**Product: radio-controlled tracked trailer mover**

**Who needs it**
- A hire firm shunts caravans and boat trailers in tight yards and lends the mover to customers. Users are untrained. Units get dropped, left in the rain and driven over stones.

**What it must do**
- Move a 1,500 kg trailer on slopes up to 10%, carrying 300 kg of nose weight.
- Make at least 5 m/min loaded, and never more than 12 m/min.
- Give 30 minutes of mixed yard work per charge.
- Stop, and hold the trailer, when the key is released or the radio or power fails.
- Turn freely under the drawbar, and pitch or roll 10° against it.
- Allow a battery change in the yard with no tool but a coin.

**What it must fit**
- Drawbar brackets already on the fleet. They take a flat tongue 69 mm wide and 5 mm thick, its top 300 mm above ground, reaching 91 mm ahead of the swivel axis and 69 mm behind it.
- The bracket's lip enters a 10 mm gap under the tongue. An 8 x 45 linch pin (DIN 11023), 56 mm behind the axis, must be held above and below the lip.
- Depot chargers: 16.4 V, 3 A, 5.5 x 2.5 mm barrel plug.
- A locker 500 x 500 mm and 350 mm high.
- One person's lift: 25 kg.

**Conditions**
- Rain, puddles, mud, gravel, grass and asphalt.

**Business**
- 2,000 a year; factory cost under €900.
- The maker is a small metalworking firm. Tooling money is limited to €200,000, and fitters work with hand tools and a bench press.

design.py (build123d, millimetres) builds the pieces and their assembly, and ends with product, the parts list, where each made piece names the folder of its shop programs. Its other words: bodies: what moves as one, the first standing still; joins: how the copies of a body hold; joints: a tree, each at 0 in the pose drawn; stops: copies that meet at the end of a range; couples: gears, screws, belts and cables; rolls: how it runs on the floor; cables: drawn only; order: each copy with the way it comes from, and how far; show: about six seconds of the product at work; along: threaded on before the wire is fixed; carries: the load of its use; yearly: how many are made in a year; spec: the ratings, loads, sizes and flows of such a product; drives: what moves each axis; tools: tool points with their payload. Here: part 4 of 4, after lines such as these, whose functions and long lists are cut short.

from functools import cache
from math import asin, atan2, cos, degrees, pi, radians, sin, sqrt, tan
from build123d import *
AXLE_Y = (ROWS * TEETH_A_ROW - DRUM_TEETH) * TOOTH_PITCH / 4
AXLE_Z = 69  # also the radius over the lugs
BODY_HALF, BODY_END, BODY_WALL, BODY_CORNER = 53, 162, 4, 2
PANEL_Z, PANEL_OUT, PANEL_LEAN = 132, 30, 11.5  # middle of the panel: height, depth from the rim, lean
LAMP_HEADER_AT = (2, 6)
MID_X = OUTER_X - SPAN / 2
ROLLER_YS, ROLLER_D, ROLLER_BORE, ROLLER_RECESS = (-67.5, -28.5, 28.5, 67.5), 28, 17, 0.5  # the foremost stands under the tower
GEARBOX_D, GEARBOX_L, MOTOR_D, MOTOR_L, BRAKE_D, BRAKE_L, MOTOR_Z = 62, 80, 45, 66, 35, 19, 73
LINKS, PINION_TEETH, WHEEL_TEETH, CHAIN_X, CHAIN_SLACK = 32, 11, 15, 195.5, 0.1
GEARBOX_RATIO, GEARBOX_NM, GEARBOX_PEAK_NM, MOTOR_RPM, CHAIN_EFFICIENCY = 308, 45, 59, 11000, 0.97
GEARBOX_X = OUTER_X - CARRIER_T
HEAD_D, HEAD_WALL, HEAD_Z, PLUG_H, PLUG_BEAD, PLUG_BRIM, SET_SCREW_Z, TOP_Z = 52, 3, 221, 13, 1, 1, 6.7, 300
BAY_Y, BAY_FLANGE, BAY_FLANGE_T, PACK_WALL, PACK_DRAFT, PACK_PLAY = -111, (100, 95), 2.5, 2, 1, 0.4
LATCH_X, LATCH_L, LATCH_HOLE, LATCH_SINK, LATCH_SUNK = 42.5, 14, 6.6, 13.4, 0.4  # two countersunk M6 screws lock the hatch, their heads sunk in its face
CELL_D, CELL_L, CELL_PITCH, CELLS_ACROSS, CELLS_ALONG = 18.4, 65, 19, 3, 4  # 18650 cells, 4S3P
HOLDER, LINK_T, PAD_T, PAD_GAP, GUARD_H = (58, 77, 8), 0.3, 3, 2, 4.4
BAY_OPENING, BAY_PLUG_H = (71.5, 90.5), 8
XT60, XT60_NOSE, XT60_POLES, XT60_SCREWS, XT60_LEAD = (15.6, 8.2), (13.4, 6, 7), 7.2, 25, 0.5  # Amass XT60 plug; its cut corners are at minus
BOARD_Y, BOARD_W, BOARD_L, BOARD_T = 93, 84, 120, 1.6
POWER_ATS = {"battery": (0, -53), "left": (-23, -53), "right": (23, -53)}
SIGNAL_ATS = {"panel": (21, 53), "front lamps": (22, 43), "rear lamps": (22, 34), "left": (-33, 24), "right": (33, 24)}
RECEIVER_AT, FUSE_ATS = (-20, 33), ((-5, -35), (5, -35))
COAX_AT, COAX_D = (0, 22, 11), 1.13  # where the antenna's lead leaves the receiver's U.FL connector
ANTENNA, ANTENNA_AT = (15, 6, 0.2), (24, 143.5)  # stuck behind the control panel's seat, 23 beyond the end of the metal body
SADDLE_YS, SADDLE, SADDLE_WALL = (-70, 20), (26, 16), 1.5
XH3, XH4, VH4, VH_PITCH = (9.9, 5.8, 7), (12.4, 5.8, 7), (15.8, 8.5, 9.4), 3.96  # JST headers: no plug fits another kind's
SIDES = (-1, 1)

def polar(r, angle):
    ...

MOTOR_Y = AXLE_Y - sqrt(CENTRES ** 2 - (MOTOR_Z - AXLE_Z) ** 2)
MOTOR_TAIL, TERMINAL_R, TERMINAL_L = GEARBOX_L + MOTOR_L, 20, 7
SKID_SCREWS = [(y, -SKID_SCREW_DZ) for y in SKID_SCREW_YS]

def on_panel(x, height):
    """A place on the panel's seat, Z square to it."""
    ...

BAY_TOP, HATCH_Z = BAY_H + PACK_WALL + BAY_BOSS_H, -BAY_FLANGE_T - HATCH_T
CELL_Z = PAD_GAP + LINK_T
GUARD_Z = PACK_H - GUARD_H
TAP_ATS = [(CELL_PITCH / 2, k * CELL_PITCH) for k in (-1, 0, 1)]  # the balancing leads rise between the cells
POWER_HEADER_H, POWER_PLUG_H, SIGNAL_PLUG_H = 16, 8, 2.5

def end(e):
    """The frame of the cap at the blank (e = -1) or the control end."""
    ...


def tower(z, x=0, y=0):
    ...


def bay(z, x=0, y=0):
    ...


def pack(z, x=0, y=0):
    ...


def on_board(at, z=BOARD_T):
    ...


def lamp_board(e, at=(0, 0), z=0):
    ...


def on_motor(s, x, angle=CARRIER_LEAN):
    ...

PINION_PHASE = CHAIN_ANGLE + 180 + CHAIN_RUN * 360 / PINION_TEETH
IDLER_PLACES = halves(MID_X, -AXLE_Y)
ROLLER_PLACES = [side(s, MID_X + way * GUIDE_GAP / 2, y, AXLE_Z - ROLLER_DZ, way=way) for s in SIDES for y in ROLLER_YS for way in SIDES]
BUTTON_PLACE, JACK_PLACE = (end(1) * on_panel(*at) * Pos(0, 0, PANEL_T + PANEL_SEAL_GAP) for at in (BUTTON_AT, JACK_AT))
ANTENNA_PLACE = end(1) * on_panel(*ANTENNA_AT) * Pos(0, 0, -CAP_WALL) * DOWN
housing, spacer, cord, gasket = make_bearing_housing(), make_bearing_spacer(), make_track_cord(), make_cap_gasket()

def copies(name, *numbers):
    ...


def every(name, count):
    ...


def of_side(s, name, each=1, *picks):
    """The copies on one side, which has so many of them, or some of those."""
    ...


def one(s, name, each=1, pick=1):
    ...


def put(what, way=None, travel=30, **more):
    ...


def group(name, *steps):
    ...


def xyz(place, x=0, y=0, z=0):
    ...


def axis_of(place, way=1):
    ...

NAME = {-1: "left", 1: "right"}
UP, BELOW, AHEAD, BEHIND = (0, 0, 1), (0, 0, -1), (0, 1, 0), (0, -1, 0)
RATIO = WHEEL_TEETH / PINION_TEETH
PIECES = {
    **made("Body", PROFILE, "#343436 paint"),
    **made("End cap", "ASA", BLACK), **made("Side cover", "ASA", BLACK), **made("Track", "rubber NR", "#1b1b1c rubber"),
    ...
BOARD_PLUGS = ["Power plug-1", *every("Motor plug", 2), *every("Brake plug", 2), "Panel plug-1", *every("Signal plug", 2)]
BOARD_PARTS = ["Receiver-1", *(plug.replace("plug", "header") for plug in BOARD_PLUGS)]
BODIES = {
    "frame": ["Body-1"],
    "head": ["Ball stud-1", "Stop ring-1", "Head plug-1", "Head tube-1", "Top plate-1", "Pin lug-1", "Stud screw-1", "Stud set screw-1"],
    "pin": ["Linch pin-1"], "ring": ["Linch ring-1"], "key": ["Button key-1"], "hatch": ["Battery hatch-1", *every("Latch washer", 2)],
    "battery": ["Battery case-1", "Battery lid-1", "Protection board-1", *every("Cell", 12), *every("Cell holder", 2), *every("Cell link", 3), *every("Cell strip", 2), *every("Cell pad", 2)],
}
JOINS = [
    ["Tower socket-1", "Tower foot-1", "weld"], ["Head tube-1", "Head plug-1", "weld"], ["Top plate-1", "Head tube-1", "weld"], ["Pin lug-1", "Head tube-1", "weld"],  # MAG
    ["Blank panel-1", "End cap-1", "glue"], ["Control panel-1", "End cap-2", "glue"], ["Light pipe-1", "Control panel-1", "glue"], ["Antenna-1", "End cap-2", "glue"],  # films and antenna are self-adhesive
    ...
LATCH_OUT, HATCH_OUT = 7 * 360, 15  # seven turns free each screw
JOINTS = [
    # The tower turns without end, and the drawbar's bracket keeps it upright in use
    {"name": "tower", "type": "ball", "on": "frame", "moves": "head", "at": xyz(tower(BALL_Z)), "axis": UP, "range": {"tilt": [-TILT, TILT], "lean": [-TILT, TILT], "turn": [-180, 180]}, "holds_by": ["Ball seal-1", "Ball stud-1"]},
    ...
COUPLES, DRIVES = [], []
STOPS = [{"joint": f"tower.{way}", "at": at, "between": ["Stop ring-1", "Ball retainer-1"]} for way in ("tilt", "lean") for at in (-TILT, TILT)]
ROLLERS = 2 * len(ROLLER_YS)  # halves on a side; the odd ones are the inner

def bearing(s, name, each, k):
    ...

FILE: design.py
for s in SIDES:
    n = NAME[s]
    # Each half of an idler or roller turns on its own two bearings: its name, its copy, the outer rings in it, and its place
    wheels = [(f"{n} {kind.lower()} {k}", one(s, name, count, k), of_side(s, f"{kind} outer ring", 2 * count, 2 * k - 1, 2 * k), places[count * (s > 0) + k - 1])
              for kind, name, count, places in (("Idler", "Idler drum", 2, IDLER_PLACES), ("Roller", "Load roller", ROLLERS, ROLLER_PLACES)) for k in range(1, count + 1)]
    BODIES |= {
        f"{n} drum": [*(one(s, name) for name in ("Drive shaft", "Drum sprocket", "Sprocket key", "Sprocket clip")), *of_side(s, "Drive drum", 2), *of_side(s, "Drum key", 2),
                      *of_side(s, "Bearing spacer", 3), *of_side(s, "Bearing inner ring", 2)],
        f"{n} pinion": [*(one(s, name) for name in ("Gearmotor shaft", "Motor sprocket", "Motor key", "Pinion inner ring")), f"Circlip-{5 + (s > 0)}"],
        **{name: [wheel, *rings] for name, wheel, rings, _ in wheels},
        f"{n} latch": [one(s, "Latch screw")],
    }
    JOINS += [*([ring_copy, wheel, "press"] for _, wheel, rings, _ in wheels for ring_copy in rings),
              *([ring_copy, seat, "press"] for ring_copy, seat in zip(of_side(s, "Bearing outer ring", 2), of_side(s, "Bearing housing", 2))),
              *([piece, one(s, "Pinion bridge"), "press"] for piece in [one(s, "Pinion outer ring"), *of_side(s, "Bridge post", 2)])]
    hinge = lambda name, body, at: {"name": name, "type": "hinge", "on": "frame", "moves": body, "at": at, "axis": [-1, 0, 0]}
    JOINTS += [hinge(f"{n} track", f"{n} drum", [s * MID_X, AXLE_Y, AXLE_Z]), hinge(f"{n} gearmotor", f"{n} pinion", [s * CHAIN_X, MOTOR_Y, MOTOR_Z]),
               *(hinge(name, name, xyz(place)) for name, _, _, place in wheels),
               {"name": f"{n} latch", "type": "screw", "on": "frame", "moves": f"{n} latch", "at": xyz(bay(0, s * LATCH_X)), "axis": BELOW, "pitch": 1, "range": [0, LATCH_OUT], "comes_out": True}]
    COUPLES += [{"follows": f"{n} gearmotor", "drive": f"{n} track", "between": [one(s, "Motor sprocket"), one(s, "Drum sprocket")], "belt": one(s, "Chain")},
                *({"follows": name, "drive": f"{n} track", "between": [wheel, one(s, "Drive drum", 2)], "belt": one(s, "Track")} for name, wheel, _, _ in wheels)]
    DRIVES.append({"joint": f"{n} track", "by": [one(s, "Gearmotor"), one(s, "Gearmotor shaft")], "rated": round(GEARBOX_NM * RATIO * CHAIN_EFFICIENCY), "peak": round(GEARBOX_PEAK_NM * RATIO * CHAIN_EFFICIENCY),
                   "speed": round(MOTOR_RPM / GEARBOX_RATIO / RATIO * 6), "brake": True})


def track_unit(s):
    """The inner halves of drums and rollers go on first, then the track, and then the outer halves, which shut its horns in."""
    out, inward, n, rods = (s, 0, 0), (-s, 0, 0), NAME[s], len(ROLLER_YS)
    key_way = (0, *polar(1, PINION_PHASE))

    def half(kind, name, count, k):
        first, second = (out, inward) if k % 2 else (inward, out)
        return group(f"{n} {kind.lower()} {k}", put(one(s, name, count, k)), put(bearing(s, kind, 2 * count, 2 * k - 1), first, 12), put(bearing(s, kind, 2 * count, 2 * k), second, 12))

    def housing(k, way):
        return [put(one(s, "Bearing housing", 2, k), way), put(of_side(s, "Housing screw", 8, *range(4 * k - 3, 4 * k + 1)), way), put(bearing(s, "Bearing", 2, k), way)]

    def rod_screws(k, way):
        return [put(copies(name, *range(rods * (2 * k + (s > 0)) + 1, rods * (2 * k + (s > 0) + 1) + 1)), way) for name in ("Rod washer", "Rod screw")]

    return [
        group(f"{n} collar", put(one(s, "Seal collar")), put(one(s, "Motor seal"), out, 10), put(one(s, "Collar seal"), inward, 10)),
        put(of_side(s, "Frame ring", 2), out, 140), put(f"@{n} collar", out, 140),
        *(step for k in range(1, rods + 1) for step in (half("Roller", "Load roller", ROLLERS, 2 * k - 1), group(f"{n} rod {k}", put(one(s, "Tie rod", rods, k)), put(f"@{n} roller {2 * k - 1}", inward, 60)))),
        group(f"{n} inner side", put(one(s, "Inner plate")), *housing(1, out), *(put(f"@{n} rod {k}", out, 10) for k in range(1, rods + 1)), *rod_screws(0, inward)),
        put(f"@{n} inner side", out, 140),
        group(f"{n} drive shaft", put(one(s, "Drive shaft")), put(of_side(s, "Drum key", 2), AHEAD, 10), put(one(s, "Drive drum", 2, 1), inward, 65), put(one(s, "Bearing spacer", 3, 1), inward)),
        put(f"@{n} drive shaft", out, 140),
        half("Idler", "Idler drum", 2, 1), group(f"{n} idler axle", put(one(s, "Idler axle")), put(f"@{n} idler 1", inward, 65), put(one(s, "Circlip", 2, 1), inward)),
        put(f"@{n} idler axle", out, 140),
        group(f"{n} track", put(one(s, "Track cord")), put(one(s, "Track"), in_place="poured")), put(f"@{n} track", out, 155),
        *(step for k in range(2, ROLLERS + 1, 2) for step in (half("Roller", "Load roller", ROLLERS, k), put(f"@{n} roller {k}", out, 90))),
        half("Idler", "Idler drum", 2, 2), put(f"@{n} idler 2", out, 90), put(one(s, "Circlip", 2, 2), out, 40),
        put(one(s, "Drive drum", 2, 2), out, 90), put(one(s, "Bearing spacer", 3, 2), out, 50),
        group(f"{n} gearmotor", put([one(s, "Gearmotor"), one(s, "Gearmotor shaft")]), put(one(s, "Motor key"), key_way, 10), put(one(s, "Motor carrier"), out, 50), put(of_side(s, "Motor screw", 4), out)),
        group(f"{n} outer side", put(one(s, "Outer plate")), *housing(2, inward), put(f"@{n} gearmotor", inward, 50), put(of_side(s, "Carrier screw", 2), out), put(of_side(s, "Cover post", 4), out)),
        put(f"@{n} outer side", out, 215), put(of_side(s, "Bar washer", 2), out), put(of_side(s, "Bar screw", 2), out), *rod_screws(1, out),
        # The track is tensioned now, by the axle's square, and the lever's screws lock it
        put(one(s, "Tension lever"), out), put(of_side(s, "Lever washer", 2), out), put(of_side(s, "Lever screw", 2), out),
        put(one(s, "Bearing spacer", 3, 3), out, 35), put(one(s, "Sprocket key"), path=[[0, 4.5, 0], [s * 35, 0, 0]]),
        # The chain comes closed: it is laid round both sprockets on the bench, and the three slide onto their keys together, with the carrier set ahead
        group(f"{n} chain", put([one(s, "Drum sprocket"), one(s, "Motor sprocket")]), put(one(s, "Chain"), in_place="wound")),
        put(f"@{n} chain", out, 45), put(one(s, "Sprocket clip"), out), put(f"Circlip-{5 + (s > 0)}", out),
        # The carrier is drawn back until the chain has its slack, and the bridge's screws clamp it there
        group(f"{n} bridge", put(one(s, "Pinion bridge")), put(bearing(s, "Pinion", 1, 1), inward), put(of_side(s, "Bridge post", 2), inward)),
        put(f"@{n} bridge", out), put(of_side(s, "Bridge screw", 2), out, 45),
        put(one(s, "Track skid"), out), put(of_side(s, "Skid screw", len(SKID_SCREWS)), out),
        put(of_side(s, "Tab block", 2), out), put(of_side(s, "Guide tab", 2), out), put(of_side(s, "Tab screw", 4), out),
        group(f"{n} cover", put(one(s, "Side cover")), put(of_side(s, "Cover sleeve", 4), out)),
        put(f"@{n} cover", out, 35), put(of_side(s, "Cover screw", 4), out),
    ]


def cap_unit(e):
    out, inward, face, k = (0, e, 0), (0, -e, 0), axis_of(end(e) * on_panel(0, PANEL_Z)), 1 + (e > 0)
    fittings = [put("Control panel-1", face), put("Light pipe-1", face), put(every("Panel seal", 2), face), put("Charge socket-1", face), put(["Power button-1", "Button key-1"], face),
                put(every("Panel nut", 2), [-v for v in face], 35), put("Socket cap-1", face), put("Antenna-1", inward, 35)] if e > 0 else [put("Blank panel-1", face)]
    return [group(f"lamps {k}", put(f"Lamp board-{k}"), put(f"Signal header-{2 + k}", inward)),
            group(f"cap {k}", put(f"End cap-{k}"), put(of_side(e, "Cap sleeve", 4), inward), *fittings, put(f"@lamps {k}", inward), put(of_side(e, "Lamp screw", 2), inward), put(f"Signal plug-{2 + k}", inward)),
            put(f"Cap gasket-{k}", out), put(f"@cap {k}", out, 50), put(of_side(e, "Cap screw", 4), out, 50)]


ORDER = [
    put("Body-1"), put(every("Cable saddle", 2), path=[[0, 0, -5], [0, -BODY_END - 20, 0]]),
    group("tower foot", put("Tower foot-1"), put("Tower socket-1", UP)),
    put("@tower foot", AHEAD, 165), put("Tower support-1", AHEAD, 140), put(every("Support washer", 2), UP, 55), put(every("Support screw", 2), UP, 75), put(every("Deck screw", 2), UP),
    put(every("Cross bar", 2), (1, 0, 0), 245),
    *track_unit(-1), *track_unit(1),
    group("bay", put("Battery bay-1"), put("Bay seal-1", BELOW, 100), put("Bay plug-1", UP), put(every("Plug screw", 2), UP)),
    put(every("Latch nut", 2), BELOW), put("@bay", BELOW, 115), put(every("Bay screw", 4), BELOW),
    group("board", put("Control board-1"), put(BOARD_PARTS, UP)),
    group("tray", put("Board tray-1"), put(every("Tray nut", 4), UP, 10), put(every("Standoff", 6), BELOW, 10), put(every("Thermal pad", 2), UP),
          put("@board", UP), put(every("Board screw", 6), UP), put(BOARD_PLUGS, UP)),
    put("@tray", AHEAD, 140), put(every("Tray washer", 4), BELOW), put(every("Tray screw", 4), BELOW),
    *cap_unit(-1), *cap_unit(1),
    # The joint is packed with grease and closed on the bench, and goes into the greased socket as one
    group("ball joint", put("Ball seat-1"), put("Ball stud-1", UP), put("Ball seal-1", UP, 45), put("Ball retainer-1", UP, 75), put("Socket seal-1", UP)),
    put("@ball joint", UP, 55), put("Stop ring-1", UP),
    *(put(f"Socket screw-{k + 1}", (*polar(1, 90 * k), 0), 15) for k in range(4)),
    group("head", put("Head plug-1"), put("Head tube-1", UP), put("Pin lug-1", BEHIND), put("Top plate-1", UP)),
    # The linch pin goes in with its ring swung up
    put("@head", UP), put("Stud screw-1", UP, 80), put("Stud set screw-1", (-1, 0, 0)), put(["Linch pin-1", "Linch ring-1"], UP, 55),
    group("cells", put("Cell holder-1"), put(every("Cell", 12), UP), put("Cell holder-2", UP), put(copies("Cell link", 1, 2), BELOW), put(["Cell link-3", *every("Cell strip", 2)], UP), put("Cell pad-2", UP), put("Protection board-1", UP)),
    group("pack", put("Battery lid-1"), put("Cell pad-1", UP), put("@cells", UP), put("Battery case-1", UP, 90)),
    group("hatch", put("Battery hatch-1"), put(every("Latch washer", 2), UP)),
    put("@pack", BELOW, 105), put("@hatch", BELOW), put(every("Latch screw", 2), BELOW),
]


def cable(d, colour, *points, body="frame"):
    return {"d": d, "finish": f"{colour} rubber", "through": [[body, list(at), list(way)] for at, way in points]}


def power_pole(name, way):
    return xyz(on_board(POWER_ATS[name], BOARD_T + POWER_HEADER_H + POWER_PLUG_H), way * XT60_POLES / 2), BELOW


def signal_pole(name, size, x=0):
    return xyz(on_board(SIGNAL_ATS[name], BOARD_T + size[2] + SIGNAL_PLUG_H), x), UP


def lamp_pole(e):
    return xyz(lamp_board(e, LAMP_HEADER_AT, -XH4[2] - SIGNAL_PLUG_H)), (0, e, 0)


def battery_lead(way):
    """Along the deck, once round in a level loop over the motors, and down to the board."""
    x, r, y = way * XT60_POLES / 2, LOOP_R - way * XT60_POLES / 2, SADDLE_YS[0] + 45
    turn = [((LOOP_R - polar(r, 90 * k)[0], y + polar(r, 90 * k)[1], LOOM_Z - 3 * k), (*polar(1, 90 - 90 * k), 0)) for k in range(5)]
    return [(xyz(bay(BAY_TOP + BAY_PLUG_H - 3), x, XT60[1] / 2), AHEAD), ((x, SADDLE_YS[0], LOOM_Z), AHEAD), *turn, ((x, SADDLE_YS[1], LOOM_Z), AHEAD), power_pole("battery", way)]


def motor_lead(s, start, x, top):
    """Up from the motor, backward, and forward again in a bight."""
    r = (top - BIGHT_Z) / 2
    return [(start, UP), ((s * x, start[1] - min(2 * r, BIGHT_Z - start[2]), BIGHT_Z), BEHIND),
            ((s * x, BIGHT_Y + r, BIGHT_Z), BEHIND), ((s * x, BIGHT_Y, BIGHT_Z + r), UP), ((s * x, BIGHT_Y + r, top), AHEAD)]


POLES, LOOM_Z, LOOP_R, BIGHT_Y, BIGHT_Z = ((-1, "red"), (1, "black")), 146.5, 19, -60, 103
# Rails: 14.8 V from the pack (4S3P, 9.0 Ah, 60 A protection) through the bay's plug and 4 mm2, then a 25 A fuse in a 30 A holder for each bridge; 13 A on average,
#   17.5 A a motor at rated torque, 22.5 A a motor at the current limit. Control rail: 14.8 V, 0.8 A, through a 2 A fuse, the power button and the idle switch, in series.
#   5 V, 0.1 A from a regulator on the control rail; 3.3 V, 15 mA from a second regulator for receiver and tilt sensor.
# Left and right gearmotor: two BTN8982 half bridges each (40 V, 55 A), 2.5 mm2 pairs from the left and right XT60; a shunt in each lead and an INA240 measure its current both ways.
# Left and right brake, 0.3 A each: one high-side switch on the control rail, worked by the bridges' enable line. Left and right motor thermistor: controller inputs; it derates at 110 C
#   and stops at 130. Brake and thermistor share a three-core lead to each motor.
# Power button: it latches; opening it cuts the control rail, so the bridges go off and the brakes set whatever the controller does. On the panel harness with the charging socket:
#   16.4 V, 3 A through a 4 A fuse and a diode, sensed so that nothing drives on charge.
# The mains charger, outside the product, regulates the charge and leaves 8% of room for what a descent gives back; the pack's board balances and protects the cells.
#   If that board opens all the same, a zener trip at 18.5 V sets a flip-flop, which holds the enable line down until the power button is opened:
#   the brakes set and stay set, and the controller reads the flip-flop and shows red.
# Tilt sensor: an ADXL335 on the 3.3 V rail, a controller input. With the blank end leading, both motors together are held to 19 A, or 1,050 N;
#   if the tower's end dips by 6 degrees within a second, as it does sooner under a light drawbar, the controller stops and takes only the opposite key.
# Red, white and status LEDs: controller outputs, a four-core harness to each lamp board. With the key released or the signal lost it stops, and the brakes set; after three idle minutes it switches off.
# Receiver: on the 3.3 V rail; a coaxial lead runs from it to the antenna in the control end's plastic cap.
# There are no encoders or fans.
# The leads from pack and motors have the slack to be plugged with the tray drawn right out; that of the caps' harnesses isn't drawn
CABLES = [
    *(cable(4.4, colour, *battery_lead(way)) for way, colour in POLES),
    *(cable(3.6, colour, *motor_lead(s, xyz(on_motor(s, GEARBOX_X), way * TERMINAL_R, s * 3.15, -MOTOR_TAIL - TERMINAL_L / 2), 23 + 4 * s * way, 130), ((s * 23 + way * 3.6, 20, 132), AHEAD), power_pole(NAME[s], way))
      for s in SIDES for way, colour in POLES),
    *(cable(3, "grey", *motor_lead(s, [s * 10, MOTOR_Y, MOTOR_Z + BRAKE_D / 2], 12, 126), ((s * 11, 30, 134), AHEAD), ((s * 33, 95, 124), AHEAD), (signal_pole(NAME[s], XH3)[0], BELOW)) for s in SIDES),
    cable(3.2, "grey", signal_pole("front lamps", XH4), ((15, 153, 122), AHEAD), lamp_pole(1)),
    cable(3.2, "grey", signal_pole("rear lamps", XH4), ((22, 105, 128), BEHIND), ((-9, 45, 141), BEHIND), ((-9, 10, LOOM_Z), BEHIND), ((-9, SADDLE_YS[0], LOOM_Z), BEHIND),
          ((-12, BAY_Y, LOOM_Z), BEHIND), ((-11, -150, 142), BEHIND), ((-11, -160, 132), BELOW), lamp_pole(-1)),
    *(cable(1.6, colour, signal_pole("panel", VH4, (x + way / 2) * VH_PITCH), (xyz(place, -way * 2.5, 0, z), axis_of(place))) for place, x, z in ((JACK_PLACE, 1, -18), (BUTTON_PLACE, -1, -17)) for way, colour in POLES),
    cable(COAX_D, "black", (xyz(on_board(RECEIVER_AT) * Pos(*COAX_AT), -1.3), (-1, 0, 0)), ((-33, 150, 122), UP), ((-33, 168, 142), AHEAD), (xyz(ANTENNA_PLACE, z=ANTENNA[2] + COAX_D), axis_of(ANTENNA_PLACE, -1))),
    *(cable(1, "white", (xyz(pack(z), x + 2.2, y), UP), (xyz(pack(GUARD_Z), x + 2.2, y), UP), body="battery") for (x, y), z in zip(TAP_ATS, (CELL_Z, CELL_Z + CELL_L + LINK_T, CELL_Z))),
]

product = {
    "name": "Tracked trailer mover",
    "yearly": 2000,
    "pieces": PIECES, "bodies": BODIES, "joins": JOINS, "joints": JOINTS, "stops": STOPS, "couples": COUPLES, "drives": DRIVES, "cables": CABLES, "order": ORDER,
    "tools": [{"on": "Top plate-1", "at": xyz(tower(TOP_Z)), "payload_kg": 300}],
    "carries": [{"on": ["Top plate-1"], "newtons": 2950}],
    "rolls": {"along": AHEAD, "wheels": [[f"{NAME[s]} track", one(s, "Drive drum", 2)] for s in SIDES]},
    "show": [
        {"move": {"roll": 300}, "seconds": 2, "steady": True},
        {"move": {"roll": 380, "tower.turn": 180}, "seconds": 1.5},
        {"move": {"tower.tilt": 10, "tower.lean": -4}, "seconds": 0.7},
        {"move": {"roll": 0, "tower.turn": 0, "tower.tilt": 0, "tower.lean": 0}, "seconds": 2.5},
    ],
    # 1,770 N moves 1,500 kg up 10%; with the mover's own weight and 5% of drag that is 54 N m a drum
    # The full pull is had with the tower's end leading; the other way the controller holds it to 1,050 N, at which the mover would rear, so it is turned round for a climb
    # A trailer that overruns can still rear it, so the tower's stop is sized for 1,770 N that way too
    "spec": {"size": [440, 390, 295], "grams": 23500, "volts": 14.8, "watts": 195, "run_hours": 0.5,
             "loads": [*({"on": "Top plate-1", "newtons": newtons, "way": way, "at": xyz(tower(TOP_Z))} for newtons, way in ((2950, BELOW), (1770, BEHIND), (1770, AHEAD))),
                       *({"joint": drive["joint"], "newton_metres": drive["rated"]} for drive in DRIVES)]},
}
